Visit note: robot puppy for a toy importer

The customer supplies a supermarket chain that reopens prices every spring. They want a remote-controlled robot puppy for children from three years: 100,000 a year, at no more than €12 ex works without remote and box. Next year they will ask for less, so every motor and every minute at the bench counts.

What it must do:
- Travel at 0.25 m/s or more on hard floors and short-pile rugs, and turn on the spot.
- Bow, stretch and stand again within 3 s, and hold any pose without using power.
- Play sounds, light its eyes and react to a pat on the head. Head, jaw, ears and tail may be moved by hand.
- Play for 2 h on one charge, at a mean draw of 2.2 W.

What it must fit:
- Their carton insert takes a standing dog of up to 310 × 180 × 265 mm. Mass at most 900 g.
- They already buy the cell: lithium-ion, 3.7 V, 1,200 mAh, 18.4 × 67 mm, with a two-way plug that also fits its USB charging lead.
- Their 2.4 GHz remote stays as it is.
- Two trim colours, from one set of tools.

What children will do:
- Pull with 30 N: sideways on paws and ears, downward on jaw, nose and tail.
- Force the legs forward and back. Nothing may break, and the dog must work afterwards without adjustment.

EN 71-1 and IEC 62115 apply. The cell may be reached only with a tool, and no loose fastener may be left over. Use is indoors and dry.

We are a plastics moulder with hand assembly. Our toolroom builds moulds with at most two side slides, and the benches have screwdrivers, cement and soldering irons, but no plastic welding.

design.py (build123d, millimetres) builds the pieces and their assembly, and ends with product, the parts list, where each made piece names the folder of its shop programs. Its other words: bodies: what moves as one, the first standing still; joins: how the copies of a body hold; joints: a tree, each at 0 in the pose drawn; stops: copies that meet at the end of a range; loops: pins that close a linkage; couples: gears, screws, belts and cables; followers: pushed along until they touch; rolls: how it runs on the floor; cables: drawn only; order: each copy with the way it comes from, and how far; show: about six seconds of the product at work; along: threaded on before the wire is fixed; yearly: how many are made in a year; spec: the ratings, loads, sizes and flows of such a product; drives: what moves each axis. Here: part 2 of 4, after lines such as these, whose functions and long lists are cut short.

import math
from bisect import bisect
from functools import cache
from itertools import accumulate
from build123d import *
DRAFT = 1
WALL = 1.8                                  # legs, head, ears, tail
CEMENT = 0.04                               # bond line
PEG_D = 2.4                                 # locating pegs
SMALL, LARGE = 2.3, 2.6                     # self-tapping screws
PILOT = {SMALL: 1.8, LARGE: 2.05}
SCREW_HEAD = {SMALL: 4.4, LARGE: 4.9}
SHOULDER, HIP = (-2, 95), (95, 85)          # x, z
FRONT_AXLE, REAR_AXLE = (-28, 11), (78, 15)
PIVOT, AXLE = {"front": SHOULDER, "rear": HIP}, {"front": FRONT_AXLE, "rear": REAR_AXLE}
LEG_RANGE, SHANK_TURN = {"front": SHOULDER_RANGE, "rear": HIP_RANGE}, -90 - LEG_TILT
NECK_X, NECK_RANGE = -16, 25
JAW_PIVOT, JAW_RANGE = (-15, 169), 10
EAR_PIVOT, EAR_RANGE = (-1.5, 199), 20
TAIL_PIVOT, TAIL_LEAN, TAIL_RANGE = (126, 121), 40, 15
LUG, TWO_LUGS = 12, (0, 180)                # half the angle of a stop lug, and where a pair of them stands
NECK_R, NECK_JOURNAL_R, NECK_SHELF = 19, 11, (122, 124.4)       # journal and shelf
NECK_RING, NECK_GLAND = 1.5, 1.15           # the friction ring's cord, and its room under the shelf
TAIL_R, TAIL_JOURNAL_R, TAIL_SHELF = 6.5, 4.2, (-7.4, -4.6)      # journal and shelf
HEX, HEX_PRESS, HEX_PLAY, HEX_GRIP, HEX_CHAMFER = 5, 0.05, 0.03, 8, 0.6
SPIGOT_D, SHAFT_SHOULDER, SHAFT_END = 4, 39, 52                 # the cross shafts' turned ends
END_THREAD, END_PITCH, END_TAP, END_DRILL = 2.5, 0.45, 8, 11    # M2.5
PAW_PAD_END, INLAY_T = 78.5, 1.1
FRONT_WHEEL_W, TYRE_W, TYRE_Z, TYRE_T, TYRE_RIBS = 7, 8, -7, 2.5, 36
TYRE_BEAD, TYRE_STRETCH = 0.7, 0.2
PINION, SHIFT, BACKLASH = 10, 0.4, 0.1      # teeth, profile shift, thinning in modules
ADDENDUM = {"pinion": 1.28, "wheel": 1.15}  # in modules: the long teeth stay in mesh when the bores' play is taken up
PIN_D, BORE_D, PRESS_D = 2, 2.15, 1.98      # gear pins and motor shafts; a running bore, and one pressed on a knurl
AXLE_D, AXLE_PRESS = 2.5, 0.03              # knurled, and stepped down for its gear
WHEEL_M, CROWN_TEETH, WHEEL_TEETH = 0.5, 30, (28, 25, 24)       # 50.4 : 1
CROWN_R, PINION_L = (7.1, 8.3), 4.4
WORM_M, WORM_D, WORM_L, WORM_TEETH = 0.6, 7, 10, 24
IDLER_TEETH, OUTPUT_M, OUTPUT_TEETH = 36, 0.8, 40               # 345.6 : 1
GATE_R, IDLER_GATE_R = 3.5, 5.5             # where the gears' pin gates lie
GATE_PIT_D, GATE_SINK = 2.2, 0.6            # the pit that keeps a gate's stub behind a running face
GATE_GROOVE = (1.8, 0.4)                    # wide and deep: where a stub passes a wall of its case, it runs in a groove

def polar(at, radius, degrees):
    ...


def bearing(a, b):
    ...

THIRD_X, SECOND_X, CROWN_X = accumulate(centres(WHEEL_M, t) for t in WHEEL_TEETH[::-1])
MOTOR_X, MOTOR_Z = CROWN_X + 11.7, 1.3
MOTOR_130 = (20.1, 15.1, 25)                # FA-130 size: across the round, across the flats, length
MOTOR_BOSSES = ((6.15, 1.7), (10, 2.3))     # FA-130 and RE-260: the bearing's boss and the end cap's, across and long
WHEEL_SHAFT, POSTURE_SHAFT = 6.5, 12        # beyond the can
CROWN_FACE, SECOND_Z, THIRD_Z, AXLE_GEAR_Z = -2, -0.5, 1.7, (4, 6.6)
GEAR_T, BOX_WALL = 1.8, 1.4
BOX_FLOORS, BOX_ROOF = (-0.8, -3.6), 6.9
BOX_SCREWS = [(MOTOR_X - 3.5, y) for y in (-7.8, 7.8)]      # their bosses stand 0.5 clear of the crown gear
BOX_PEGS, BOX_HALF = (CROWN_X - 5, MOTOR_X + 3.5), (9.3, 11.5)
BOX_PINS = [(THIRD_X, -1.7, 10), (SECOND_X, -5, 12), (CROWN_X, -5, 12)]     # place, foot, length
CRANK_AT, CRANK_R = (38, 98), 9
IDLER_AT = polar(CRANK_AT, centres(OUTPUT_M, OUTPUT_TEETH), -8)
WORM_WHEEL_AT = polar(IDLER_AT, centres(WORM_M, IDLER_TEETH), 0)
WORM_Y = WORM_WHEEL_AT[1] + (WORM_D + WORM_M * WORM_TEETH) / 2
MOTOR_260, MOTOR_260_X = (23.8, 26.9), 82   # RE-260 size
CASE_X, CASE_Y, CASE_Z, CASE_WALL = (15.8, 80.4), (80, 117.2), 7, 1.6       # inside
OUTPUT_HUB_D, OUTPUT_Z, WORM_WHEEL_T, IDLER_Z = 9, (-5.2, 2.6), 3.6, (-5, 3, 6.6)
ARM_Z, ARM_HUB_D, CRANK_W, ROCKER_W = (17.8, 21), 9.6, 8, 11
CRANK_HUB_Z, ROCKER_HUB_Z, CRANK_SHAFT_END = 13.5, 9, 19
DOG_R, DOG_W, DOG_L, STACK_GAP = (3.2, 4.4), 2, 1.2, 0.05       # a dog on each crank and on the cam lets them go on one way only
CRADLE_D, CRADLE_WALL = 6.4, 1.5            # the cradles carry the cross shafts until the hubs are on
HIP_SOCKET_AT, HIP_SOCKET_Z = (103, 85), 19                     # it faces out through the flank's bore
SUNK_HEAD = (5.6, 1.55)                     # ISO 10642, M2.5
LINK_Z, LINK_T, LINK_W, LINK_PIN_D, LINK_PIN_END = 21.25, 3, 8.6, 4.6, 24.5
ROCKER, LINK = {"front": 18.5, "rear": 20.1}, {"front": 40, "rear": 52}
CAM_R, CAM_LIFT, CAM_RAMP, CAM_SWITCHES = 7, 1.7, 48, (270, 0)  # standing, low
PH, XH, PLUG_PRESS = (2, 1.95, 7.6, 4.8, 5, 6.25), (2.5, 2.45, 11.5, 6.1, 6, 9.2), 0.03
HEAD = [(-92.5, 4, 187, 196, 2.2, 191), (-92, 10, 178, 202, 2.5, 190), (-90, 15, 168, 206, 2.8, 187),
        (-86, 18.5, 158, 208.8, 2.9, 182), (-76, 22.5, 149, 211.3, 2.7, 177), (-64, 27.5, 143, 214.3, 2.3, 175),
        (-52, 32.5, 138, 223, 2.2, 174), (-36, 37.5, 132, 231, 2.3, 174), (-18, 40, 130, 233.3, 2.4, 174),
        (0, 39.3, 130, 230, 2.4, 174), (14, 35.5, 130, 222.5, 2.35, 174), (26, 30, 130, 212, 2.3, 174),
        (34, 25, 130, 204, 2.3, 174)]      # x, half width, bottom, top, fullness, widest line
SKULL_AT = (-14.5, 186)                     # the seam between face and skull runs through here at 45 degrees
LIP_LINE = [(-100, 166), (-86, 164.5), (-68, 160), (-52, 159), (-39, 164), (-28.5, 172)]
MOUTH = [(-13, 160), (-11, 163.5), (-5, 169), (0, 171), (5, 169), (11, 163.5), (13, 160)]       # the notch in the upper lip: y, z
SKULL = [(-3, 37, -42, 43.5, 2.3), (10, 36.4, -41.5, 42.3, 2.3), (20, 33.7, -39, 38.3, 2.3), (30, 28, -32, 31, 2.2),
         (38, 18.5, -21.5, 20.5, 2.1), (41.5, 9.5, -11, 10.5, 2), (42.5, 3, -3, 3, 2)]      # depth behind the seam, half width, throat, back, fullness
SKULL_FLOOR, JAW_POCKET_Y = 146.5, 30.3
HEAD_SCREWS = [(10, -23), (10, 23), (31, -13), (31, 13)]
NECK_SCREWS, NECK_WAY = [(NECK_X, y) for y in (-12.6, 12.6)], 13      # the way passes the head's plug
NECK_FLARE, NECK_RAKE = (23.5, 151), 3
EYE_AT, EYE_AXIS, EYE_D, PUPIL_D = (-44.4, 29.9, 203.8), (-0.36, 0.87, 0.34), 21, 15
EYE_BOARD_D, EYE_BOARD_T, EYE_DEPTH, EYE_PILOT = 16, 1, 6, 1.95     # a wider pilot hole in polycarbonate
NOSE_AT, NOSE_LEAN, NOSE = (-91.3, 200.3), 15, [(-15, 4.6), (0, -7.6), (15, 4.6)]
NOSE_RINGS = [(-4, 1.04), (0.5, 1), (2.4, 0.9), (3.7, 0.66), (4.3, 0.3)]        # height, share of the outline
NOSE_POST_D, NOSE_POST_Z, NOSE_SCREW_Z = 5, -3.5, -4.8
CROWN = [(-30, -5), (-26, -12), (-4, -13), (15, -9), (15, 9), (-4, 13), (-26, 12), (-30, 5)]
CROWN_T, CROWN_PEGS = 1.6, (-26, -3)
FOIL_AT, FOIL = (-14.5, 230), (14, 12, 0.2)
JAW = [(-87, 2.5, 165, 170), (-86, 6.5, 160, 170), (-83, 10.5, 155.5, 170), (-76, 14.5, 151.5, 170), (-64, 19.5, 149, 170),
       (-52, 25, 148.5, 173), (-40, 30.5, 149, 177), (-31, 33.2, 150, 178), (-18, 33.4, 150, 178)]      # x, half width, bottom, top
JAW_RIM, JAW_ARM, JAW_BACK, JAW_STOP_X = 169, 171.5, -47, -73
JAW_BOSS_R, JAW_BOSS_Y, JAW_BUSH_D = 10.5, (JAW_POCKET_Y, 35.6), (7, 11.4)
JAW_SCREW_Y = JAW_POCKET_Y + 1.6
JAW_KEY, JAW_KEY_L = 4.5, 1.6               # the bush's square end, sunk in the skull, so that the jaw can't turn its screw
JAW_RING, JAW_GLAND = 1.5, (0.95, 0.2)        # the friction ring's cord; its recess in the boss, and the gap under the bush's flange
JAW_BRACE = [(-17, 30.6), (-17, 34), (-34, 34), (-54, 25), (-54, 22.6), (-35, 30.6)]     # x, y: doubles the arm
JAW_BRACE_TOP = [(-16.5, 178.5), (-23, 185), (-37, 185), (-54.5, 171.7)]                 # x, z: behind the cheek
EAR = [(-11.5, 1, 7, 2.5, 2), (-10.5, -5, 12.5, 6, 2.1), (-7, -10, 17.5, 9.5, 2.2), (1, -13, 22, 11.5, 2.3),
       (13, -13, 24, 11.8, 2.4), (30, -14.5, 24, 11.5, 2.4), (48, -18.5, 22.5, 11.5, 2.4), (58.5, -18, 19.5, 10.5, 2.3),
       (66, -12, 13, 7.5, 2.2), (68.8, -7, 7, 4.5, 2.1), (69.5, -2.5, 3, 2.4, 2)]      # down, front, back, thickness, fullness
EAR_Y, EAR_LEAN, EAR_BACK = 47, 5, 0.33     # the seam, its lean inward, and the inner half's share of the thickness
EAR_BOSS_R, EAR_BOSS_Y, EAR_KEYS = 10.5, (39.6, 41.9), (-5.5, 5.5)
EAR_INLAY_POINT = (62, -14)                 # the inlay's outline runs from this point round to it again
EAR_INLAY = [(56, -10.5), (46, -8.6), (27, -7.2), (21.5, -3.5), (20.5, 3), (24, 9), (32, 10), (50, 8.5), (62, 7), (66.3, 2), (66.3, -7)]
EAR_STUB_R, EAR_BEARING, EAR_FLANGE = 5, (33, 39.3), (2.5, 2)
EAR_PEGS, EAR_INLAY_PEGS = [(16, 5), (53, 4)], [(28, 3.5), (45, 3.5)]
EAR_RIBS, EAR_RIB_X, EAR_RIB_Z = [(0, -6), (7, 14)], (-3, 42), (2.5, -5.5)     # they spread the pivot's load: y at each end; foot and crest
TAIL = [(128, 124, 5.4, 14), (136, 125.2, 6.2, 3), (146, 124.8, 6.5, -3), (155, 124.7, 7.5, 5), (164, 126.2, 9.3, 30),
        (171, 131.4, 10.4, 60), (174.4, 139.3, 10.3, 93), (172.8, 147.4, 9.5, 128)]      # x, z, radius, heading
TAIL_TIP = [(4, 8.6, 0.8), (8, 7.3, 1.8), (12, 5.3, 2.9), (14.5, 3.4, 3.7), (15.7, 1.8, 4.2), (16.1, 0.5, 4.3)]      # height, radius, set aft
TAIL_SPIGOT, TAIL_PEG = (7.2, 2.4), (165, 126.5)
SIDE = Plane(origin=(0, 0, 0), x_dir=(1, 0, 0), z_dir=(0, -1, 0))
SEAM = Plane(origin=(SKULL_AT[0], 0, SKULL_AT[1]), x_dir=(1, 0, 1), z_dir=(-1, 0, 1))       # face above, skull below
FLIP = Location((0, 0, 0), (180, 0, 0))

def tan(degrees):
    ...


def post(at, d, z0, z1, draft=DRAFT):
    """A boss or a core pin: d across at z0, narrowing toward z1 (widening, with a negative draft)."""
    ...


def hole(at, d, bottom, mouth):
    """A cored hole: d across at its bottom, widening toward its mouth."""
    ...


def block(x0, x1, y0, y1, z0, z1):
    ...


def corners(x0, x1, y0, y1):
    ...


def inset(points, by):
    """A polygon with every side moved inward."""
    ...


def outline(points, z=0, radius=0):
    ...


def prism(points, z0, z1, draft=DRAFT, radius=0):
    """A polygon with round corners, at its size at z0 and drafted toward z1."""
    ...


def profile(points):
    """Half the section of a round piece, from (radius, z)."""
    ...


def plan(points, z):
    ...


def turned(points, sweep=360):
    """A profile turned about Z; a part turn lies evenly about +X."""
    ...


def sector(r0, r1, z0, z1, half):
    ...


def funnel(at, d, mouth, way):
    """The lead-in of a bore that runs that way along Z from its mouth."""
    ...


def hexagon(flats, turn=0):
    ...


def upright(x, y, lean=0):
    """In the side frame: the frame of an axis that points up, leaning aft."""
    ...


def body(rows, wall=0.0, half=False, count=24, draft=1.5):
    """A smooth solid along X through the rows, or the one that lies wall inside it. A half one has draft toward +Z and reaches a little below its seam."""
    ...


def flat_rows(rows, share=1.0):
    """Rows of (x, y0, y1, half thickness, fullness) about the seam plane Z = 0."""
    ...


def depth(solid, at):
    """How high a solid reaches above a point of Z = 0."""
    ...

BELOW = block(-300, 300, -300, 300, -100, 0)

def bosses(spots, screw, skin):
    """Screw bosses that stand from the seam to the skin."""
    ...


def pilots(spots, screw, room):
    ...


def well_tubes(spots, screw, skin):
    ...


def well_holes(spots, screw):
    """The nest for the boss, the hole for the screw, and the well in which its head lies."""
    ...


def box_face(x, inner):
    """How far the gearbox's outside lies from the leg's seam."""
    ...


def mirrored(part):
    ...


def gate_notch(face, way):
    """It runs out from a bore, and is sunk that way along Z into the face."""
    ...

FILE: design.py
def make_front_wheel():
    r, w = FRONT_AXLE[1], FRONT_WHEEL_W / 2
    side = [(r - 1.5, w), (r - 2.8, w), (r - 2.9, 1), (2.8, 1), (2.7, w), (BORE_D / 2, w)]
    with BuildPart() as wheel:
        with BuildSketch(Plane.XZ):
            with BuildLine():
                Polyline(*side, *((x, -z) for x, z in side[::-1]))
                ThreePointArc((r - 1.5, -w), (r, 0), (r - 1.5, w))
            make_face()
        revolve(axis=Axis.Z)
        add(gate_notch(w, -1), mode=Mode.SUBTRACT)
    return wheel.part


TYRE_SEAT = REAR_AXLE[1] - TYRE_T


def make_rear_wheel():
    """The tyre is stretched over a low bead on its rim; the axle is pressed in to the step of its bore."""
    r, w, a = TYRE_SEAT, TYRE_W / 2, (AXLE_D - AXLE_PRESS) / 2
    side = [(r + TYRE_BEAD, 0.5), (r, 1), (r - 0.05, w), (r - 1.65, w), (r - 1.7, 0.9), (3.05, 0.9), (3, w)]
    with BuildPart() as wheel:
        revolve(profile([(a, AXLE_Z[0] - TYRE_Z), (0.7, AXLE_Z[0] - TYRE_Z), (0.7, -w), *((x, -z) for x, z in side[::-1]), *side,
                         (a + 0.35, w), (a, w - 0.4)]), Axis.Z)
    return wheel.part


def make_tyre():
    """Its bore is moulded smaller than the rim."""
    r, w, top = TYRE_SEAT - TYRE_STRETCH, TYRE_W / 2, REAR_AXLE[1]
    side = [(top - 0.05, w - 0.8), (top - 0.7, w), (r, w), (r - 0.03, 1), (r + TYRE_BEAD, 0.5)]
    with BuildPart() as tyre:
        revolve(profile([(top, 0), *side, *((x, -z) for x, z in side[::-1])]), Axis.Z)
        with BuildSketch():
            with PolarLocations(top, TYRE_RIBS, 180 / TYRE_RIBS):
                Rectangle(1, 1)
        extrude(amount=w, both=True, mode=Mode.SUBTRACT)
    return tyre.part


# ================================================================ head, in the product's frame
TO_SEAM = SEAM.location
FORWARD_UP = SEAM.z_dir
EAR_TURN = -45                              # the stop lugs lie along the seam


@cache
def head_body(wall):
    return body([(x, -w, w, z0, z1, n, mid) for x, w, z0, z1, n, mid in HEAD], wall, count=32)


def across(points, y0=-60, y1=60):
    """A side view's outline (x, z), carried from y0 to y1."""
    return SIDE.location * prism(points, -y1, -y0, 0)


def sideways(at, side):
    """The frame of an axis along y at (x, z); Z is the distance from the middle."""
    return Plane(origin=(at[0], 0, at[1]), x_dir=(1, 0, 0), z_dir=(0, side, 0)).location


def eye_frame(side):
    (x, y, z), (u, v, w) = EYE_AT, EYE_AXIS
    return Plane(origin=(x, side * y, z), x_dir=(v, -side * u, 0), z_dir=(u, side * v, w)).location


NOSE_FRAME = Plane(origin=(NOSE_AT[0], 0, NOSE_AT[1]), x_dir=(0, -1, 0), z_dir=FORWARD_UP).location


def slanted_hole(at, d, through):
    """Clears an upright peg or screw, but is drawn along the head's parting direction."""
    with BuildPart() as slot:
        with BuildSketch(Plane.XY.offset(at[2])):
            with Locations(at[:2]):
                SlotOverall(d + through, d)
        extrude(amount=through + 1.5, dir=FORWARD_UP, both=True)
    return slot.part


def under_lip():
    """All that lies below the face's edge."""
    (x, z), points = SKULL_AT, [Vector(u, 0, v) for u, v in LIP_LINE]
    edge = Edge.make_spline(points, [Vector(1, 0, 0), Vector(1, 0, 1).normalized()])
    back = Wire.make_polygon([points[-1], (x + 100, 0, z + 100), (x + 100, 0, 0), (-220, 0, 0), (-220, 0, points[0].Z), points[0]],
                             close=False)
    return Solid.extrude(Pos(0, -60, 0) * Face(Wire([edge, *back.edges()])), (0, 120, 0))


def mouth():
    """The notch in the upper lip, drawn along the parting direction."""
    edge = Edge.make_spline([(HEAD[2][0], y, z) for y, z in MOUTH])
    face = Face(Wire([edge, Edge.make_line(edge @ 1, edge @ 0)]))
    return Solid.extrude(Pos(FORWARD_UP * 8) * face, FORWARD_UP * -22)


def ear_axis(side):
    """Z is the distance from the middle; X lies along the seam."""
    return sideways(EAR_PIVOT, side) * Rot(0, 0, side * EAR_TURN)


def ear_bearing(side):
    """The room for an ear's stub, its flange and its stop lugs."""
    y, r, flange = EAR_BEARING[0], EAR_STUB_R, EAR_STUB_R + EAR_FLANGE[0] + 0.3
    stub = turned([(0, y - 5), (flange, y - 5), (flange, y), (r + 0.15, y), (r + 0.15, 50), (0, 50)])
    return ear_axis(side) * (stub + [Rot(0, 0, a) * sector(r - 1, r + 2.2, y - 1, 50, EAR_RANGE + LUG) for a in TWO_LUGS])


def ear_seats():
    """The ears' bearings, half on the face and half on the skull."""
    return [ear_axis(side) * post((0, 0), 2 * EAR_STUB_R + 8.5, EAR_BEARING[0] - 4, EAR_BEARING[1], 2) for side in (-1, 1)]


def eye_socket(side):
    return eye_frame(side) * turned([(0, -4), (EYE_D / 2 - 2.2, -4), (EYE_D / 2 - 2.2, -2.6), (EYE_D / 2 + 1.7, 2), (0, 2)])


def crown_peg_tops():
    return [(x, 0, depth(head_body(0), (x, 0))) for x in CROWN_PEGS]


def jaw_stop(side):
    """A rib on which the jaw shuts."""
    foot = corners(JAW_STOP_X - 1, JAW_STOP_X + 1, side * 12.5, side * 32)
    return Solid.make_loft([outline(foot, JAW_RIM), Pos(FORWARD_UP * 40) * outline(inset(foot, -0.7), JAW_RIM)], ruled=True)


def make_face_shell():
    skin, (fx, fz), (long, wide, _) = head_body(1), FOIL_AT, FOIL
    room = TO_SEAM.inverse() * head_body(WALL)
    with BuildPart() as face:
        add(head_body(0))
        add(ear_seats())
        add(head_body(WALL), mode=Mode.SUBTRACT)
        add([under_lip(), mouth()], mode=Mode.SUBTRACT)
        add([TO_SEAM * boss for boss in bosses(HEAD_SCREWS, LARGE, TO_SEAM.inverse() * skin)])
        add(Pos(0, 0, fz) * prism(corners(fx - long / 2 - 1, fx + long / 2 + 1, -wide / 2 - 1, wide / 2 + 1), 0, 5,
                                  -50) & skin)      # the touch foil's pad
        add([jaw_stop(side) & skin for side in (-1, 1)])
        add(NOSE_FRAME * post((0, 0), NOSE_POST_D + 3.5, NOSE_SCREW_Z, 5, -DRAFT) & skin)
        add([TO_SEAM * pilot for pilot in pilots(HEAD_SCREWS, LARGE, room)], mode=Mode.SUBTRACT)
        add([NOSE_FRAME * post((0, 0), NOSE_POST_D + 0.2, NOSE_POST_Z, 10, 0), NOSE_FRAME * post((0, 0), SMALL + 0.3, -8, 0, 0)],
            mode=Mode.SUBTRACT)
        add([cut(side) for side in (-1, 1) for cut in (eye_socket, ear_bearing)], mode=Mode.SUBTRACT)
        add([slanted_hole((x, y, z - 1), PEG_D + 0.1, 2) for x, y, z in crown_peg_tops()], mode=Mode.SUBTRACT)
    return face.part


@cache
def skull_body(wall):
    rows = [(d, -w, w, v0, v1, n, 0) for d, w, v0, v1, n in SKULL]
    return Plane(origin=SEAM.origin, x_dir=-FORWARD_UP, z_dir=SEAM.x_dir).location * body([(-6, *rows[0][1:]), *rows[1:]], wall, count=20)


def jaw_pocket(side):
    """The recess for a boss and arm of the jaw, open toward the face; the open jaw rests on its lower edge."""
    r, lift = JAW_BOSS_R + 0.4, JAW_ARM - JAW_PIVOT[1]
    low, high, turn = polar(JAW_PIVOT, r, 225), polar(JAW_PIVOT, r, 45), math.radians(45 + JAW_RANGE)
    rest = polar(low, (lift + r * math.cos(turn)) / math.sin(turn), 135)
    sides = Wire.make_polygon([high, polar(high, 30, 135), polar(rest, 20, 180 + JAW_RANGE), rest, low], close=False)
    wire = Wire([Edge.make_three_point_arc(low, polar(JAW_PIVOT, r, -45), high), *sides.edges()])
    return SIDE.location * Solid.extrude(Pos(0, 0, -side * JAW_POCKET_Y) * Face(wire), (0, 0, -side * 20))


def jaw_key(play, z):
    """The bush's square end from its foot to z, or with play its socket."""
    half = JAW_KEY / 2 + play
    return Rot(0, 0, 45) * prism(corners(-half, half, -half, half), JAW_POCKET_Y - JAW_KEY_L, z, -DRAFT, 0.6)


def jaw_pilot(side):
    return sideways(JAW_PIVOT, side) * (post((0, 0), PILOT[SMALL] - 0.15, 23, 40, -0.8) + jaw_key(0.07, 40))


def make_skull():
    floor, skin = SKULL_FLOOR, skull_body(1)
    pivot = (TO_SEAM.inverse() * Pos(JAW_PIVOT[0], 0, JAW_PIVOT[1])).position
    with BuildPart() as skull:
        add(skull_body(0))
        add(block(-100, 100, -60, 60, 100, floor), mode=Mode.SUBTRACT)
        add(TO_SEAM * prism(corners(-2, 60, -60, 60), -WALL, 1, 0) & head_body(0.5))      # the flange that meets the face
        add(ear_seats())
        add([jaw_pocket(side) for side in (-1, 1)], mode=Mode.SUBTRACT)
        add(skull_room(WALL), mode=Mode.SUBTRACT)
        add(TO_SEAM * block(-90, 90, -90, 90, 0, 50), mode=Mode.SUBTRACT)
        add([TO_SEAM * FLIP * tube for tube in well_tubes(HEAD_SCREWS, LARGE, (TO_SEAM * FLIP).inverse() * skin)])
        for half, y in ((2.2, 24), (3.7, JAW_POCKET_Y - JAW_KEY_L - 1.2)):      # the bosses for the jaw's screws and for its bushes' ends
            add([TO_SEAM * prism(corners(pivot.X - half, pivot.X + half, side * y, side * (JAW_POCKET_Y - 0.8)), pivot.Z + half + 0.2, -45,
                                 -DRAFT) & skin for side in (-1, 1)])
        add([TO_SEAM * FLIP * cut for cut in well_holes(HEAD_SCREWS, LARGE)], mode=Mode.SUBTRACT)
        add([cut(side) for side in (-1, 1) for cut in (ear_bearing, jaw_pilot)], mode=Mode.SUBTRACT)
        add([slanted_hole((*at, floor + WALL / 2), SMALL + 0.3, WALL) for at in NECK_SCREWS]
            + [slanted_hole((NECK_X, 0, floor + WALL / 2), NECK_WAY, WALL)], mode=Mode.SUBTRACT)
    return skull.part


@cache
def skull_room(wall):
    with BuildPart() as room:
        add(skull_body(wall))
        add(block(-100, 100, -60, 60, 100, SKULL_FLOOR + wall), mode=Mode.SUBTRACT)
        add([TO_SEAM * prism(corners(-60, wall - 1.5, *sorted((side * (JAW_POCKET_Y - wall), side * 60))), 10, -60, -0.6)
             for side in (-1, 1)], mode=Mode.SUBTRACT)
    return room.part.solid()


@cache
def jaw_body(wall):
    return FLIP * body([(x, -w, w, -top, -bottom, 2.3, -top) for x, w, bottom, top in JAW], wall, half=True)


def jaw_trims():
    """What lies behind the jaw and under its arms, and what lies above its rim."""
    x, z = JAW_PIVOT
    return [across([(JAW_BACK - 1, 130), (JAW_BACK, 161), (-41.5, 167.5), (-36, JAW_ARM), (x - 5, JAW_ARM), (x - 5, z), (20, z),
                    (20, 130)]),
            across([(-110, JAW_RIM), (-62, JAW_RIM), (-40, 177), (x - 5, 177), (x - 5, z), (20, z), (20, 200), (-110, 200)])]


def make_jaw():
    y0, y1 = JAW_BOSS_Y
    with BuildPart() as jaw:
        add(jaw_body(0))
        add(jaw_body(WALL), mode=Mode.SUBTRACT)
        for trim in jaw_trims():
            add(trim, mode=Mode.SUBTRACT)
        for side in (-1, 1):
            add(sideways(JAW_PIVOT, side) * turned([(0, y0), (JAW_BUSH_D[1] / 2, y0), (JAW_BOSS_R, y0 + 0.2), (JAW_BOSS_R, y1 - 2),
                                                    (JAW_BOSS_R - 1.2, y1 - 0.6), (JAW_BOSS_R - 3, y1), (0, y1)]))
            add(prism([(x, side * y) for x, y in JAW_BRACE], JAW_ARM, 190, 0.5) & across([*JAW_BRACE_TOP, (-60, 160), (0, 160)]))
            add(sideways(JAW_PIVOT, side) * hole((0, 0), JAW_BUSH_D[0] + 0.2, y0 - 1, 50), mode=Mode.SUBTRACT)
            add(sideways(JAW_PIVOT, side) * hole((0, 0), JAW_BUSH_D[0] + 2.7 * JAW_RING, y1 - JAW_GLAND[0], 50), mode=Mode.SUBTRACT)
    return jaw.part


def make_jaw_bush():
    """Keyed and screwed to the skull. The jaw turns on it, and an O-ring under its flange keeps the mouth as it is set."""
    y0, y1, (r0, r1), clear = JAW_POCKET_Y + 0.1, JAW_BOSS_Y[1] + JAW_GLAND[1], (d / 2 for d in JAW_BUSH_D), SMALL / 2 + 0.15
    journal = [(0, y0), (r0 - 0.3, y0), (r0 - 0.04, y0 + 0.35), (r0, y1)]
    flange = [(r1, y1), (r1 - 0.1, y1 + 0.8), (r1 - 0.8, y1 + 1.2)]
    well = [(2.45, y1 + 1.2), (2.35, JAW_SCREW_Y), (0, JAW_SCREW_Y)]
    with BuildPart() as bush:
        revolve(profile(journal + flange + well), Axis.Z)
        add(jaw_key(0, y0 + 0.1))
        add(hole((0, 0), 2 * clear - 0.1, JAW_POCKET_Y - JAW_KEY_L, y1), mode=Mode.SUBTRACT)
    return bush.part


def make_nose():
    """Z is the head's parting direction."""
    lean = 45 - NOSE_LEAN
    rings = [outline([(x * f, y * f + (z - 1.5) * tan(lean)) for x, y in NOSE], z, 3.4 * f) for z, f in NOSE_RINGS]
    with BuildPart() as nose:
        loft([Rot(lean, 0, 0) * Face(ring) for ring in rings])
        add(Pos(0, 0, CEMENT) * NOSE_FRAME.inverse() * head_body(0), mode=Mode.SUBTRACT)
        with BuildSketch(Plane.XY.offset(NOSE_POST_Z)):
            Circle(NOSE_POST_D / 2)
        extrude(amount=6.3)
        with BuildSketch(Plane.XY.offset(NOSE_POST_Z)):
            Circle(PILOT[SMALL] / 2)
        extrude(amount=5.3, mode=Mode.SUBTRACT)
    return nose.part


def make_crown():
    with BuildPart() as crown:
        with BuildSketch(Plane.XY.offset(210)) as sketch:
            Polygon(*CROWN, align=None)
            fillet(sketch.vertices(), 2.5)
        extrude(amount=35, dir=(0, 0, 1))
        add(head_body(-CROWN_T), mode=Mode.INTERSECT)
        add(Pos(0, 0, CEMENT) * head_body(0), mode=Mode.SUBTRACT)
        add([post((x, y), PEG_D, z - 2, z + 0.9, 0) for x, y, z in crown_peg_tops()])
    return crown.part


def make_eye_ring():
    """Light from the board behind it glows through its bezel."""
    r, p, pilot, back = EYE_D / 2, PUPIL_D / 2, EYE_PILOT / 2, -EYE_DEPTH
    boss = [(pilot, -0.1), (pilot, back), (2.2, back), (2.25, -1.6)]
    skirt = [(r - 3.5, -1.6), (r - 3.45, back), (r - 2.3, back), (r - 2.25, -2.6)]
    bezel = [(r - 0.05, 0), (r - 0.1, 0.5), (r - 1, 1.1), (p + 0.4, 1.1), (p + 0.05, 0.7), (p + 0.05, -0.1)]
    with BuildPart() as ring:
        revolve(profile(boss + skirt + bezel), Axis.Z)
    return ring.part


def make_pupil():
    r = PUPIL_D / 2
    with BuildPart() as pupil:
        with BuildSketch(Plane.XZ):
            with BuildLine():
                Polyline((0, 2.5), (0, 0), (r, 0), (r, 1))
                TangentArc((0, 2.5), (r, 1), tangent=(1, 0))
            make_face()
        revolve(axis=Axis.Z)
    return pupil.part


def neck_top():
    """All above the neck's rim, which rises toward the throat."""
    return Pos(0, 0, SKULL_FLOOR + 0.5) * Rot(0, NECK_RAKE, 0) * block(-60, 60, -60, 60, 0, 30)


def make_neck():
    """Screwed under the skull; its journal turns in the torso's shelf. Z is its axis."""
    (low, high), (flare, top), j = NECK_SHELF, NECK_FLARE, NECK_JOURNAL_R
    within = turned([(0, high), (NECK_R - 0.9, high), (NECK_R - 0.9, 136), (NECK_R, 142.5), (NECK_R + 1.6, SKULL_FLOOR + 1),
                     (0, SKULL_FLOOR + 1)])
    with BuildPart() as neck:
        with BuildSketch(Plane.XZ):
            with BuildLine():
                Polyline((NECK_R - WALL, 136), (NECK_R - WALL - 0.2, high + 2.2), (j - WALL, high + 2.2), (j - WALL - 0.15, low - 3),
                         (j + 3, low - 3), (j + 3, low - NECK_GLAND), (j, low - NECK_GLAND), (j, high + 0.2), (NECK_R - 0.15, high + 0.4),
                         (NECK_R, 136))
                TangentArc((NECK_R, 136), (flare, top), tangent=(0.013, 1))
                Line((flare, top), (flare - 1.3, top))
                TangentArc((NECK_R - WALL, 136), (flare - 1.3, top), tangent=(0.03, 1))
            make_face()
        revolve(axis=Axis.Z)
        add(sector(j - 1, j + 4, low + 0.3, high + 1, LUG))
        add([post((0, y), 2.1 * SMALL, SKULL_FLOOR, high + 1, -DRAFT) for _, y in NECK_SCREWS])
        for _, y in NECK_SCREWS:        # webs that brace each boss to the sleeve; the skull lies on the long ones
            add(prism(corners(-0.8, 0.8, y, math.copysign(NECK_R - 0.8, y)), SKULL_FLOOR - 7, high + 1, -DRAFT))
            add(prism(corners(-flare, flare, y - 0.7, y + 0.7), SKULL_FLOOR, high + 1, -0.6) & within)
        add(neck_top(), mode=Mode.SUBTRACT)
        add([post((0, y), PILOT[SMALL] + 0.05, SKULL_FLOOR + 1, SKULL_FLOOR - 10, 0.8) for _, y in NECK_SCREWS], mode=Mode.SUBTRACT)
    return neck.part


# ================================================================ ears: X down, Y aft, Z outward from the seam
@cache
def ear_body(inner, wall):
    return body(flat_rows(EAR, EAR_BACK if inner else 1), wall, half=True)


def make_ear_pivot():
    """A flanged stub, trapped between face and skull; the ear is cemented on its two keys. Z counts from the dog's middle."""
    y0, r, (b0, b1), (wide, thick) = EAR_BEARING[0], EAR_STUB_R, EAR_BOSS_Y, EAR_FLANGE
    stub = [(r - 2.1, y0 - 0.3 - thick), (r + wide, y0 - 0.3 - thick), (r + wide, y0 - 0.3), (r, y0 - 0.2), (r, b0)]
    boss = [(EAR_BOSS_R - 1, b0 + 0.1), (EAR_BOSS_R, b0 + 1), (EAR_BOSS_R, b1), (r - 1.95, b1)]
    with BuildPart() as pivot:
        revolve(profile(stub + boss), Axis.Z)
        add([Rot(0, 0, a) * sector(r - 1, r + 1.9, y0 - 1, b0 + 1, LUG) for a in TWO_LUGS])
        with BuildSketch(Plane.XY.offset(b1)):
            with Locations([(x, 0) for x in EAR_KEYS]):
                Circle(PEG_D / 2)
        extrude(amount=2)
    return pivot.part


@cache
def ear_half(inner):
    skin, true = ear_body(inner, 1), Rot(0, EAR_LEAN, 0)
    with BuildPart() as shell:
        add(ear_body(inner, 0))
        if inner:
            add(true * post((0, 0), 2 * EAR_BOSS_R - 1.6, EAR_Y - EAR_BOSS_Y[1], -0.6, -EAR_LEAN - 3))
        add(ear_body(inner, WALL), mode=Mode.SUBTRACT)
        add([post(at, 4.8, 0, 20, -DRAFT) & skin for at in EAR_PEGS])
        add(BELOW, mode=Mode.SUBTRACT)
        if inner:
            add([post(at, PEG_D, -2.5, 1, 0) for at in EAR_PEGS])
            x0, x1 = EAR_RIB_X
            add([prism([(x0, y0 - 0.75), (x1, y1 - 0.75), (x1, y1 + 0.75), (x0, y0 + 0.75)], *EAR_RIB_Z) for y0, y1 in EAR_RIBS])
            add([post(tuple((true * Pos(*polar((0, 0), x, EAR_TURN), EAR_Y - EAR_BOSS_Y[1] - 1)).position)[:2], PEG_D + 0.3, 0, 10, 0)
                 for x in EAR_KEYS], mode=Mode.SUBTRACT)
        else:
            add([hole(at, PEG_D - 0.15, depth(ear_body(False, WALL), at) - 0.4, -1) for at in EAR_PEGS], mode=Mode.SUBTRACT)
            add([post(at, PEG_D + 0.1, 5, 20, 0) for at in EAR_INLAY_PEGS], mode=Mode.SUBTRACT)
    return shell.part


@cache
def ear_inlay():
    with BuildPart() as inlay:
        with BuildSketch(Plane.XY.offset(1)):
            with BuildLine():
                Spline(EAR_INLAY_POINT, *EAR_INLAY[:5])
                Spline(*EAR_INLAY[4:], EAR_INLAY_POINT)
            make_face()
        extrude(amount=19, dir=(0, 0, 1))
        add(ear_body(False, -INLAY_T), mode=Mode.INTERSECT)
        add(Pos(0, 0, CEMENT) * ear_body(False, 0), mode=Mode.SUBTRACT)
        add([post(at, PEG_D, top - 2, top + 0.6, 0) for at in EAR_INLAY_PEGS for top in [depth(ear_body(False, 0), at)]])
    return inlay.part


def make_left_ear_outer():
    return ear_half(False)


def make_left_ear_inner():
    return mirrored(ear_half(True))


def make_right_ear_outer():
    return mirrored(ear_half(False))


def make_right_ear_inner():
    return ear_half(True)


def make_left_ear_inlay():
    return ear_inlay()


def make_right_ear_inlay():
    return mirrored(ear_inlay())


# ================================================================ tail, in the side frame
TAIL_AXIS = upright(*TAIL_PIVOT, TAIL_LEAN)

TAIL_END = upright(*TAIL[-1][:2], 90 - TAIL[-1][3])


@cache
def tail_body(wall):
    """Round sections along the tail, and the knuckle at its root."""
    rings = [Wire.make_circle(r - wall, Plane(origin=(x, y, 0), x_dir=(0, 0, -1), z_dir=(*polar((0, 0), 1, heading), 0)))
             for x, y, r, heading in TAIL]
    with BuildPart() as tail:
        add(Solid.make_loft(rings))
        with BuildPart() as knuckle:
            floor = 1.7 * wall      # thicker than the wall, since it carries the journal
            add(TAIL_AXIS * Rot(0, 0, 90) * Solid.make_cylinder(TAIL_R - wall, 12 - wall - floor,
                                                                Plane.XY.offset(TAIL_SHELF[1] + 0.3 + floor)))
            fillet(knuckle.edges().filter_by(GeomType.CIRCLE).sort_by(Axis.Y)[-1], TAIL_R - wall - 1)
    return tail.part.solid()


def tail_socket():
    return TAIL_END * post((0, 0), 2 * TAIL_SPIGOT[0] + 0.1, -TAIL_SPIGOT[1] - 0.3, 2, 0)


@cache
def tail_half(peg):
    (low, high), j, drafted_end = TAIL_SHELF, TAIL_JOURNAL_R, TAIL_END * Rot(0.7, 0, 0)
    with BuildPart() as shell:
        add(tail_body(0) - drafted_end * Pos(0, 0, -CEMENT) * block(-12, 12, -12, 12, 0, 2))
        add(TAIL_AXIS * turned([(0, high + 1), (j, high + 1), (j, low - 0.3), (j + 2.3, low - 0.4), (j + 2.3, low - 2.6), (0, low - 2.7)]))
        add([TAIL_AXIS * Rot(0, 0, a) * sector(1, TAIL_R - 0.5, low - 1, high + 1, LUG) for a in TWO_LUGS])
        add([tail_body(WALL) - drafted_end * post((0, 0), 22, -TAIL_SPIGOT[1], 2, 0), tail_socket()], mode=Mode.SUBTRACT)
        add(post(TAIL_PEG, 4.6, 0, 20, -DRAFT) & tail_body(1))
        add(BELOW, mode=Mode.SUBTRACT)
        if peg:
            add(post(TAIL_PEG, PEG_D, -2.5, 1, 0))
        else:
            add(hole(TAIL_PEG, PEG_D - 0.05, depth(tail_body(WALL), TAIL_PEG) - 0.3, -1), mode=Mode.SUBTRACT)
    return shell.part


def make_tail_left():
    return tail_half(True)


def make_tail_right():
    return mirrored(tail_half(False))


def make_tail_tip():
    """It leans aft from its slanted joint."""
    (spigot, deep), rows = TAIL_SPIGOT, [(0, TAIL[-1][2], 0), *TAIL_TIP]
    ring = lambda z, r, aft: Face(Wire.make_circle(r, Plane(origin=(aft, 0, z), x_dir=(0, 1, 0), z_dir=(0, 0, 1))))
    with BuildPart() as tip:
        loft([ring(*row) for row in rows])
        revolve(profile([(0, 0), (spigot, 0), (spigot, 0.4 - deep), (spigot - 0.4, -deep), (0, -deep)]), Axis.Z)
        loft([ring(-deep, spigot - 1.1, 0), ring(7, 5.1, 0.8), ring(11.5, 3.3, 2.3), ring(13.8, 1.3, 3.5)], ruled=True, mode=Mode.SUBTRACT)
    return tip.part


# ================================================================ gears
def teeth(module, count, z):
    """The section of an involute spur gear with a tooth on +X; pinions are shifted."""
    shift, angle = SHIFT * (count == PINION), math.radians(20)
    pitch = module * count / 2
    base, root, tip = pitch * math.cos(angle), pitch - (1.25 - shift) * module, pitch + ADDENDUM["pinion" if shift else "wheel"] * module
    involute = lambda a: math.tan(a) - a
    half = lambda r: math.degrees((math.pi / 2 + 2 * shift * math.tan(angle) - BACKLASH) / count + involute(angle) - involute(math.acos(min(base / r, 1))))
    foot = max(base, root + 0.05)
    flank = [(root, half(foot)), (foot, half(foot)), ((2 * foot + tip) / 3, half((2 * foot + tip) / 3)), (tip, half(tip))]
    edges = []
    for k in range(count):
        up, down = ([polar((0, 0), r, 360 * k / count + way * a) for r, a in flank] for way in (-1, 1))
        edges += [Edge.make_line(*up[:2]), Edge.make_three_point_arc(*up[1:]), Edge.make_line(up[3], down[3]),
                  Edge.make_three_point_arc(*down[:0:-1]),
                  Edge.make_line(down[1], down[0]), Edge.make_line(down[0], polar((0, 0), root, 360 * (k + 1) / count - flank[0][1]))]
    return Pos(0, 0, z) * Face(Wire(edges))


def bore(d, z0, z1):
    """The profile of a through bore, with a lead-in at z0."""
    return profile([(0, z0), (d / 2 + 0.25, z0), (d / 2, z0 + math.copysign(0.3, z1 - z0)), (d / 2, z1), (0, z1)])


def gate_pit(back):
    return post((GATE_R, 0), GATE_PIT_D, back + GATE_SINK, back, -15)


def gate_groove(at, radius, face, way):
    """It is sunk that way along Z into the face that a gear runs on."""
    half, deep = GATE_GROOVE[0] / 2, GATE_GROOVE[1]
    mouth, floor = half + deep * tan(15), face + way * deep
    return Pos(at) * turned([(radius - mouth, face), (radius - half, floor), (radius + half, floor), (radius + mouth, face)])


def meshing(wheel_at, wheel_teeth, wheel_turn, pinion_at):
    """The turn at which a pinion's teeth stand in its wheel's gaps."""
    way = bearing(wheel_at, pinion_at)
    return way + 180 - (180 - wheel_teeth * (way - wheel_turn)) / PINION


def make_motor_pinion():
    with BuildPart() as gear:
        extrude(teeth(WHEEL_M, PINION, 0), PINION_L)
        revolve(bore(PRESS_D, 0, PINION_L), Axis.Z, mode=Mode.SUBTRACT)
    return gear.part


def make_crown_gear():
    (r0, r1), foot, face, top = CROWN_R, BOX_FLOORS[1] + 0.15, CROWN_FACE, SECOND_Z + GEAR_T + 0.3
    ends = [Wire.make_polygon([(r, -root, face), (r, root, face), (r, tip, face + 1.05), (r, -tip, face + 1.05)])
            for r, root, tip in ((r0, 0.5, 0.19), (r1 - 0.1, 0.74, 0.14))]
    with BuildPart() as gear:
        revolve(profile([(0, foot), (2.2, foot), (2.4, face - 1.15), (r1, face - 1.15), (r1, face), (0, face)]), Axis.Z)
        with PolarLocations(0, CROWN_TEETH):
            add(Solid.make_loft(ends, ruled=True))
        extrude(teeth(WHEEL_M, PINION, face), top - face)
        revolve(bore(BORE_D, foot, top), Axis.Z, mode=Mode.SUBTRACT)
    return gear.part


def cluster(module, count, z0, z1, top, pit=True):
    """A wheel from z0 to z1, with the next stage's pinion on it."""
    with BuildPart() as gear:
        extrude(teeth(module, count, z0), z1 - z0)
        extrude(teeth(module, PINION, z1), top - z1)
        revolve(bore(BORE_D, z0, top), Axis.Z, mode=Mode.SUBTRACT)
        if pit:
            add(gate_pit(z0), mode=Mode.SUBTRACT)
    return gear.part


def make_second_gear():
    return cluster(WHEEL_M, WHEEL_TEETH[0], SECOND_Z, SECOND_Z + GEAR_T, THIRD_Z + GEAR_T + 0.3)


def make_third_gear():
    return cluster(WHEEL_M, WHEEL_TEETH[1], THIRD_Z, THIRD_Z + GEAR_T, BOX_ROOF - 0.2)


def make_axle_gear():
    z0, z1 = AXLE_GEAR_Z
    with BuildPart() as gear:
        extrude(teeth(WHEEL_M, WHEEL_TEETH[2], z0), z1 - z0)
        revolve(bore(PIN_D - AXLE_PRESS, z1, z0), Axis.Z, mode=Mode.SUBTRACT)
        add(gate_pit(z0), mode=Mode.SUBTRACT)
    return gear.part


AXLE_Z = (TYRE_Z - TYRE_W / 2 + 0.8, BOX_ROOF + 1.3)
AXLE_PROFILE = [(0, AXLE_Z[0]), (AXLE_D / 2 - 0.2, AXLE_Z[0]), (AXLE_D / 2, AXLE_Z[0] + 0.35), (AXLE_D / 2, AXLE_GEAR_Z[0]),
                (PIN_D / 2, AXLE_GEAR_Z[0]), (PIN_D / 2, AXLE_Z[1] - 0.4), (PIN_D / 2 - 0.3, AXLE_Z[1]), (0, AXLE_Z[1])]


def make_rear_axle():
    """Knurled under the wheel and under its gear, which stops on the shoulder."""
    with BuildPart() as axle:
        revolve(profile(AXLE_PROFILE), Axis.Z)
    return axle.part


# ================================================================ wheel gearcase
def box_plan(wall, z0, z1, x0=None):
    """The gear chamber, from x0 on if that is given, drafted away from z0."""
    def ring(by, z):
        r, wide, end = BOX_HALF[0] - by, BOX_HALF[1] - by, MOTOR_X + 0.2 - by
        flank = [(x0 + by - wall if x0 else 0, r), (SECOND_X + 1, r), (CROWN_X + 4, wide), (end, wide)]
        points = [(x, y, z) for x, y in flank] + [(x, -y, z) for x, y in flank[::-1]]
        nose = Edge.make_line(points[-1], points[0]) if x0 else Edge.make_three_point_arc(points[-1], (-r, 0, z), points[0])
        return Wire([*Wire.make_polygon(points, close=False).edges(), nose])
    return Solid.make_loft([ring(wall, z0), ring(wall + abs(z1 - z0) * tan(DRAFT), z1)], ruled=True)


MOTOR_FRAME = Plane(origin=(MOTOR_X, 0, MOTOR_Z), x_dir=(0, 0, -1), z_dir=(-1, 0, 0)).location


def motor_room(grow, way):
    """The half of the 130 motor's pocket on that side of the seam, or of the wall round it."""
    d, flats, long = MOTOR_130
    return (MOTOR_FRAME * post((0, 0), d + 2 * grow, 5, -long - 5, 0)
            & prism(corners(MOTOR_X - grow - 0.1, MOTOR_X + long + grow + 0.1, -15, 15), MOTOR_Z - way * (grow < 1),
                    MOTOR_Z + way * (flats / 2 + grow), 0.5))


def saddles(long):
    """The seats of a motor's two bosses in the end walls of its pocket."""
    (front, _), (rear, _) = MOTOR_BOSSES
    return post((0, 0), front + 0.1, 3, -2, 0) + post((0, 0), rear + 0.2, -2, -long - 4, 0)


def motor_notches():
    return [MOTOR_FRAME * saddles(MOTOR_130[2])]


def make_wheel_case_inner():
    high, low = BOX_FLOORS
    with BuildPart() as case:
        add([box_plan(0, MOTOR_Z, high - 1.6), box_plan(0, MOTOR_Z, -box_face(0, True), SECOND_X - 2.1), motor_room(BOX_WALL + 0.1, -1)])
        add([box_plan(BOX_WALL, MOTOR_Z, high), box_plan(BOX_WALL, MOTOR_Z, low, SECOND_X), motor_room(0.1, -1)], mode=Mode.SUBTRACT)
        add([post((x, 0), 4.8, high - 0.5, top) & prism(corners(x - 3, x, -3, 3), -1, 9)
             for x, top in ((0, AXLE_GEAR_Z[0] - 0.2), (THIRD_X, THIRD_Z - 0.2))])
        add([post(at, 2.1 * SMALL, MOTOR_Z, low - 0.5, -DRAFT) for at in BOX_SCREWS])
        add([prism(corners(x - 1, MOTOR_X - 0.6, *sorted((0.87 * y, 1.37 * y))), MOTOR_Z, low - 0.5, -DRAFT) for x, y in BOX_SCREWS])
        add([post((x, 0), 3, 0.5 - box_face(x, True), -box_face(x, True) - 2, 0) for x in BOX_PEGS])
        add([hole((x, 0), PIN_D + 0.04, foot - 0.05, 9) for x, foot, _ in BOX_PINS] + [hole((0, 0), AXLE_D + 0.05, -5, 9)],
            mode=Mode.SUBTRACT)
        add([post(at, PILOT[SMALL] + 0.05, 2, BOX_FLOORS[1] - 0.5, 0.8) for at in BOX_SCREWS] + motor_notches(), mode=Mode.SUBTRACT)
        add([gate_groove((x, 0), GATE_R, floor, -1) for x, floor in ((SECOND_X, high), (CROWN_X, low))], mode=Mode.SUBTRACT)
    return case.part


BOX_SCREW_Z = MOTOR_Z + 1.3


def make_wheel_case_outer():
    """Its round end shows as the blister beside the tyre."""
    top = box_face(0, False)
    with BuildPart() as case:
        add(box_plan(0, MOTOR_Z, top))
        fillet(case.edges().group_by(Axis.Z)[-1].filter_by(lambda e: e.center().X < MOTOR_X - 1), 3)
        add(motor_room(BOX_WALL + 0.1, 1) & block(0, MOTOR_X + 10, -20, 20, -20, 20))
        add([box_plan(BOX_WALL, MOTOR_Z, BOX_ROOF), motor_room(0.1, 1)], mode=Mode.SUBTRACT)
        add([post((x, 0), 4.2, z + 0.2, BOX_ROOF + 0.5, -1)
             for x, z in ((SECOND_X, THIRD_Z + GEAR_T + 0.3), (CROWN_X, SECOND_Z + GEAR_T + 0.3))])
        add([post(at, 6.8, MOTOR_Z, BOX_ROOF + 0.3, -DRAFT) for at in BOX_SCREWS])
        add([post((x, 0), 3, box_face(x, False) - 0.5, box_face(x, False) + 2, 0) for x in BOX_PEGS])
        add([hole((x, 0), PIN_D + 0.04, foot + long + 0.05, 0) for x, foot, long in BOX_PINS]
            + [hole((0, 0), BORE_D, AXLE_Z[1] + 0.15, 0)], mode=Mode.SUBTRACT)
        add([cut for at in BOX_SCREWS for cut in (post(at, SMALL + 0.3, 0, 6, 0), hole(at, SCREW_HEAD[SMALL] + 0.3, BOX_SCREW_Z, 15))]
            + motor_notches(), mode=Mode.SUBTRACT)
    return case.part


# ================================================================ posture drive
WORM_LEAD = math.pi * WORM_M
WORM_FRAME = Plane(origin=(WORM_WHEEL_AT[0], WORM_Y, 0), x_dir=(0, -1, 0), z_dir=(1, 0, 0)).location
MOTOR_260_FRAME = Plane(origin=(MOTOR_260_X, WORM_Y, 0), x_dir=(0, 1, 0), z_dir=(-1, 0, 0)).location


def meet(a, ra, b, rb, way):
    """Where two circles cross, on that side of the line from a to b."""
    d = math.dist(a, b)
    return polar(a, ra, bearing(a, b) + way * math.degrees(math.acos((d * d + ra * ra - rb * rb) / (2 * d * ra))))


def linkage(kind):
    """Standing: the places of the rocker's pin and of the crank's."""
    way, back = 1 if kind == "front" else -1, LEG_RANGE[kind][0]
    end = meet(PIVOT[kind], ROCKER[kind], CRANK_AT, LINK[kind] + way * CRANK_R, way)
    pin = polar(PIVOT[kind], ROCKER[kind], bearing(PIVOT[kind], end) + back + 0.15)
    return pin, meet(CRANK_AT, CRANK_R, pin, LINK[kind], way)


ROCKER_PIN, CRANK_PIN = ({kind: linkage(kind)[k] for kind in PIVOT} for k in (0, 1))
CRANK_TURN = {kind: bearing(CRANK_AT, CRANK_PIN[kind]) for kind in PIVOT}
OUTPUT_TURN = (CRANK_TURN["front"] + CRANK_TURN["rear"]) / 2       # halfway between, so that one crank serves both sides
IDLER_TURN = meshing(CRANK_AT, OUTPUT_TEETH, OUTPUT_TURN, IDLER_AT)
WORM_WHEEL_TURN = meshing(IDLER_AT, IDLER_TEETH, IDLER_TURN, WORM_WHEEL_AT)
WORM_TURN = WORM_TEETH * (WORM_WHEEL_TURN - 90)
THIRD_TURN = meshing((0, 0), WHEEL_TEETH[2], 0, (THIRD_X, 0))
SECOND_TURN = meshing((THIRD_X, 0), WHEEL_TEETH[1], THIRD_TURN, (SECOND_X, 0))
CROWN_TURN = meshing((SECOND_X, 0), WHEEL_TEETH[0], SECOND_TURN, (CROWN_X, 0))
MOTOR_PINION_TURN = (180 - CROWN_TEETH * CROWN_TURN) / PINION


def make_worm():
    """One start, right-handed; its lead angle of 4.9 degrees holds the pose without a brake. Nylon, to slide on the acetal wheel."""
    pitch, end, first = WORM_D / 2, WORM_L / 2, -4 * WORM_LEAD
    root, tip = pitch - 1.25 * WORM_M, pitch + WORM_M
    half = lambda r: WORM_LEAD / 4 + 0.04 + (r - pitch) * tan(20)
    groove = Face(Wire.make_polygon([(r, 0, first + way * half(r)) for r, way in ((root, -1), (tip + 0.1, -1), (tip + 0.1, 1), (root, 1))]))
    turn = Solid.sweep(groove, Edge.make_helix(WORM_LEAD, WORM_LEAD, pitch, (0, 0, first)), is_frenet=True)
    with BuildPart() as worm:
        revolve(Rot(0, 0, -45) * profile([(0, -end), (root - 0.1, -end), (tip, 1.2 - end), (tip, end - 1.2), (root - 0.1, end),
                                          (0, end)]), Axis.Z)
        for k in range(1, 7):
            add(Pos(0, 0, k * WORM_LEAD) * turn, mode=Mode.SUBTRACT)
        revolve(bore(PRESS_D, end, MOTOR_260_X - POSTURE_SHAFT - WORM_WHEEL_AT[0]), Axis.Z, mode=Mode.SUBTRACT)     # the shaft stops on its floor
        add(post((0, 0), 1.2, end, -end, 0), mode=Mode.SUBTRACT)
    return worm.part


def make_worm_wheel():
    return cluster(WORM_M, WORM_TEETH, -WORM_WHEEL_T / 2, WORM_WHEEL_T / 2, CASE_Z - 0.2, pit=False)


def make_idler():
    z0, z1, z2 = IDLER_Z
    with BuildPart() as gear:
        extrude(teeth(OUTPUT_M, PINION, z0), z1 - z0)
        extrude(teeth(WORM_M, IDLER_TEETH, z1), z2 - z1)
        with BuildSketch(Plane.XY.offset(z2)):
            Circle(2.5)
        extrude(amount=CASE_Z - 0.2 - z2)
        revolve(bore(BORE_D, z0, CASE_Z), Axis.Z, mode=Mode.SUBTRACT)
    return gear.part


def hex_seat(turn, z=0, fit=-HEX_PRESS):
    """The section of a bore on a hexagon shaft."""
    return plan(hexagon(HEX + fit, turn), z)


def dog(turn, z):
    return Rot(0, 0, turn) * block(*DOG_R, -DOG_W / 2, DOG_W / 2, z, z - DOG_L)


def dog_notch(turn, z):
    return Rot(0, 0, turn) * block(2, DOG_R[1] + 0.4, -DOG_W / 2 - 0.1, DOG_W / 2 + 0.1, z, z - math.copysign(DOG_L + 0.1, z))


CAM_Z = (CASE_Z + CASE_WALL + 1.9, CRANK_HUB_Z - STACK_GAP)
OUTPUT_ENDS = (-CAM_Z[1], CAM_Z[0] - STACK_GAP)


def make_output_gear():
    """Its hubs are the crank shaft's journals. One crank stops against the longer hub, the cam and the other crank against the shorter."""
    (z0, z1), (e0, e1), r, rim = OUTPUT_Z, OUTPUT_ENDS, OUTPUT_HUB_D / 2, OUTPUT_M * (OUTPUT_TEETH / 2 - 3.5)
    web, thrust, journal = ((z0 + z1) / 2 - 1.2, (z0 + z1) / 2 + 1.2), CASE_Z - 0.2, CASE_Z + CASE_WALL + 0.2
    left = [(r + 0.9, web[1]), (r + 0.8, thrust), (r, thrust), (r, journal), (r - 0.3, e1), (0, e1)]
    right = [(0, e0), (r - 0.3, e0), (r, -journal), (r, -thrust), (r + 0.8, -thrust), (r + 0.9, web[0])]
    with BuildPart() as gear:
        extrude(teeth(OUTPUT_M, OUTPUT_TEETH, z0), z1 - z0)
        for floor, face in zip(web, OUTPUT_Z):
            revolve(profile([(0, floor), (rim, floor), (rim + 0.1, face), (0, face)]), Axis.Z, mode=Mode.SUBTRACT)
        revolve(profile(right + left), Axis.Z)
        extrude(hex_seat(0, -HEX_GRIP / 2), HEX_GRIP, mode=Mode.SUBTRACT)
        add([prism(hexagon(HEX - HEX_PRESS), way * HEX_GRIP / 2, way * CRANK_HUB_Z, -DRAFT) for way in (-1, 1)], mode=Mode.SUBTRACT)
        add([dog_notch(0, z) for z in OUTPUT_ENDS], mode=Mode.SUBTRACT)
    return gear.part


def shaft_end(end, shoulder):
    """(Radius, z) from the face to the hexagon's corners: a chamfer, after a turned spigot if there is a shoulder."""
    flat, spigot = HEX / 2 + 0.05, SPIGOT_D / 2
    turned_down = [(spigot - 0.3, end), (spigot, end - 0.3), (spigot, shoulder)] if shoulder < end else []
    return [*turned_down, (flat, shoulder), (flat + HEX_CHAMFER, shoulder - HEX_CHAMFER)]


def hex_bar(end, shoulder):
    """Turned and tapped at both ends."""
    tap, drill, half = END_THREAD / 2, (END_THREAD - END_PITCH) / 2, [(0, end), *shaft_end(end, shoulder)]
    bored = [(0, 0), (tap, 0), (tap, END_TAP), (drill, END_TAP), (drill, END_DRILL - 0.6), (0, END_DRILL)]
    with BuildPart() as bar:
        with BuildSketch(Plane.XY.offset(-end)):
            RegularPolygon(HEX / 2, 6, major_radius=False)
        extrude(amount=2 * end)
        revolve(profile(half + [(r, -z) for r, z in half[::-1]]), Axis.Z, mode=Mode.INTERSECT)
        for way in (-1, 1):
            revolve(profile([(x, way * (end - deep)) for x, deep in bored]), Axis.Z, mode=Mode.SUBTRACT)
    return bar.part


def make_cross_shaft():
    return hex_bar(SHAFT_END, SHAFT_SHOULDER)


def make_crank_shaft():
    return hex_bar(CRANK_SHAFT_END, CRANK_SHAFT_END)


def arm(length, width, hex_turn, hub_from, hex_to, fit):
    """A crank or a rocker: a hexagon hub, and a pin for the link with a hole for its screw."""
    z0, z1 = ARM_Z
    with BuildPart() as lever:
        with BuildSketch(Plane.XY.offset(z0)):
            SlotCenterPoint((length / 2, 0), (length, 0), width)
        extrude(amount=z1 - z0)
        add(post((0, 0), ARM_HUB_D, z1, hub_from))
        with BuildSketch(Plane.XY.offset(z1)):
            with Locations((length, 0)):
                Circle(LINK_PIN_D / 2)
        extrude(amount=LINK_PIN_END - z1)
        extrude(hex_seat(hex_turn, hex_to - HEX_GRIP, fit), HEX_GRIP, mode=Mode.SUBTRACT)
        add(prism(hexagon(HEX + fit, hex_turn), hex_to - HEX_GRIP, 0, -0.6), mode=Mode.SUBTRACT)
        with Locations((length, 0, LINK_PIN_END)):
            Hole(PILOT[SMALL] / 2, LINK_PIN_END)
    return lever.part


def make_crank():
    """A countersunk screw draws it down on the end of the shaft, under the link's path."""
    turn = OUTPUT_TURN - CRANK_TURN["front"]
    with BuildPart() as crank:
        add(arm(CRANK_R, CRANK_W, turn, CRANK_HUB_Z, CRANK_SHAFT_END, -HEX_PRESS))
        add(dog(turn, CRANK_HUB_Z))
        with Locations((0, 0, ARM_Z[1])):
            CounterSinkHole(END_THREAD / 2 + 0.1, SUNK_HEAD[0] / 2, counter_sink_angle=90)
    return crank.part


def rocker(length, hex_turn):
    """Slides on the cross shaft's hexagon, and is kept in line with its link between the cradle and a hub's boss."""
    return arm(length, ROCKER_W, hex_turn, ROCKER_HUB_Z, ARM_Z[1], HEX_PLAY)


def make_front_rocker():
    return rocker(ROCKER["front"], SHANK_TURN - bearing(SHOULDER, ROCKER_PIN["front"]))


def make_rear_rocker():
    return rocker(ROCKER["rear"], bearing(HIP, ROCKER_PIN["rear"]) - SHANK_TURN)


def link(length):
    with BuildPart() as rod:
        with BuildSketch(Plane.XY.offset(LINK_Z)):
            SlotCenterPoint((length / 2, 0), (length, 0), LINK_W)
            with Locations((0, 0), (length, 0)):
                Circle(LINK_PIN_D / 2 + 0.11, mode=Mode.SUBTRACT)
        extrude(amount=LINK_T)
    return rod.part


def make_front_link():
    return link(LINK["front"])


def make_rear_link():
    return link(LINK["rear"])


def make_cam():
    """One lobe presses the standing switch and, a quarter turn on, the low switch, each 1 mm past the point where it closes."""
    turn = OUTPUT_TURN - CAM_SWITCHES[0]
    lobe = [polar((0, 0), CAM_R + CAM_LIFT * math.cos(k * math.pi / 8) ** 2, CAM_RAMP * k / 4) for k in range(-4, 5)]
    with BuildPart() as cam:
        with BuildSketch(Plane.XY.offset(CAM_Z[0])):
            with BuildLine():
                ThreePointArc(lobe[-1], (-CAM_R, 0), lobe[0])
                Spline(*lobe, tangents=[polar((0, 0), 1, 90 + way * CAM_RAMP) for way in (-1, 1)])
            make_face()
        extrude(amount=CAM_Z[1] - CAM_Z[0])
        add(dog(turn, CAM_Z[0]))
        extrude(hex_seat(turn), CAM_Z[1], mode=Mode.SUBTRACT)
        add(dog_notch(turn, CAM_Z[1]), mode=Mode.SUBTRACT)
        add(Rot(0, 0, turn + 90) * gate_notch(CAM_Z[0], 1), mode=Mode.SUBTRACT)       # over the output gear's gate
    return cam.part


MICRO, MICRO_PITCH, MICRO_TRAVEL = (6.5, 12.8, 5.8), 5.08, 2.5      # detector switch: along its plunger, wide, thick; between its two tags
MICRO_FACE, MICRO_HOLES = CAM_R + MICRO_TRAVEL + 0.2, [(5, -3.25), (5, 3.25)]


def micro_frame(turn):
    return Pos(*polar(CRANK_AT, MICRO_FACE, turn), CASE_Z + CASE_WALL) * Rot(0, 0, turn)


def case_body(wall):
    """Gear chamber and motor housing, wall outside their inner faces."""
    (x0, x1), (y0, y1), (d, long) = CASE_X, CASE_Y, MOTOR_260
    chamber = prism(corners(x0 - wall, x1 + wall, y0 - wall, y1 + wall), -0.5 - (CASE_WALL - wall), CASE_Z + wall, DRAFT, 2.5 + wall)
    housing = MOTOR_260_FRAME * Rot(0, 0, 180) * post((0, 0), d + 0.2 + 2 * wall, 9, -long - 9, 0)
    return [chamber, housing & prism(corners(MOTOR_260_X - 0.1 - wall, MOTOR_260_X + long + 0.1 + wall, 80, 130), -1, 20, 0.5)]


def case_notches():
    long = MOTOR_260[1]
    return [MOTOR_260_FRAME * saddles(long),
            *(prism(corners(MOTOR_260_X + long - 1, MOTOR_260_X + long + 5, WORM_Y + y - 1.3, WORM_Y + y + 1.3), -1, 0.8, 0)
              for y in (-7.5, 7.5))]


CRADLE_END = ROCKER_HUB_Z - 0.2


def case_brackets():
    """A cradle for each cross shaft and the holder of a hip socket, each on its webs."""
    (fx, fy), (rx, ry), (sx, sy), side = SHOULDER, HIP, HIP_SOCKET_AT, CRADLE_D / 2 + 0.4
    wide, high = PH[0] / 2 + PH[1], PH[3]
    webs = [*(corners(fx, CASE_X[0], fy + s - 0.7, fy + s + 0.7) for s in (-side, side)),
            *(corners(x - 0.7, x + 0.7, y, WORM_Y - 8) for x, y in ((rx - side, ry), (rx + side, ry), (sx + high / 2, sy + wide + 0.5)))]
    return [*(post(at, CRADLE_D + 2 * CRADLE_WALL, -0.5, CRADLE_END) for at in (SHOULDER, HIP)), *(prism(web, -0.5, CASE_Z, 0.5) for web in webs),
            prism(inset(corners(sx, sx + high, sy - wide, sy + wide), -1.4), -0.5, HIP_SOCKET_Z - 3, 0.5)]


def bracket_bores():
    """The cradles' bores; the hip socket's seat, and the slot into which its wires are laid."""
    (sx, sy), wide, (deep, high) = HIP_SOCKET_AT, PH[0] / 2 + PH[1], PH[2:4]
    return [*(post(at, CRADLE_D, CRADLE_END, -1, -0.5) + funnel(at, CRADLE_D, CRADLE_END, -1) for at in (SHOULDER, HIP)),
            prism(inset(corners(sx, sx + high, sy - wide, sy + wide), -CEMENT), HIP_SOCKET_Z - deep, HIP_SOCKET_Z, -DRAFT),
            prism(corners(sx + 0.6, sx + high + 3, sy - 1.8, sy + 1.8), -1, HIP_SOCKET_Z, -0.5)]
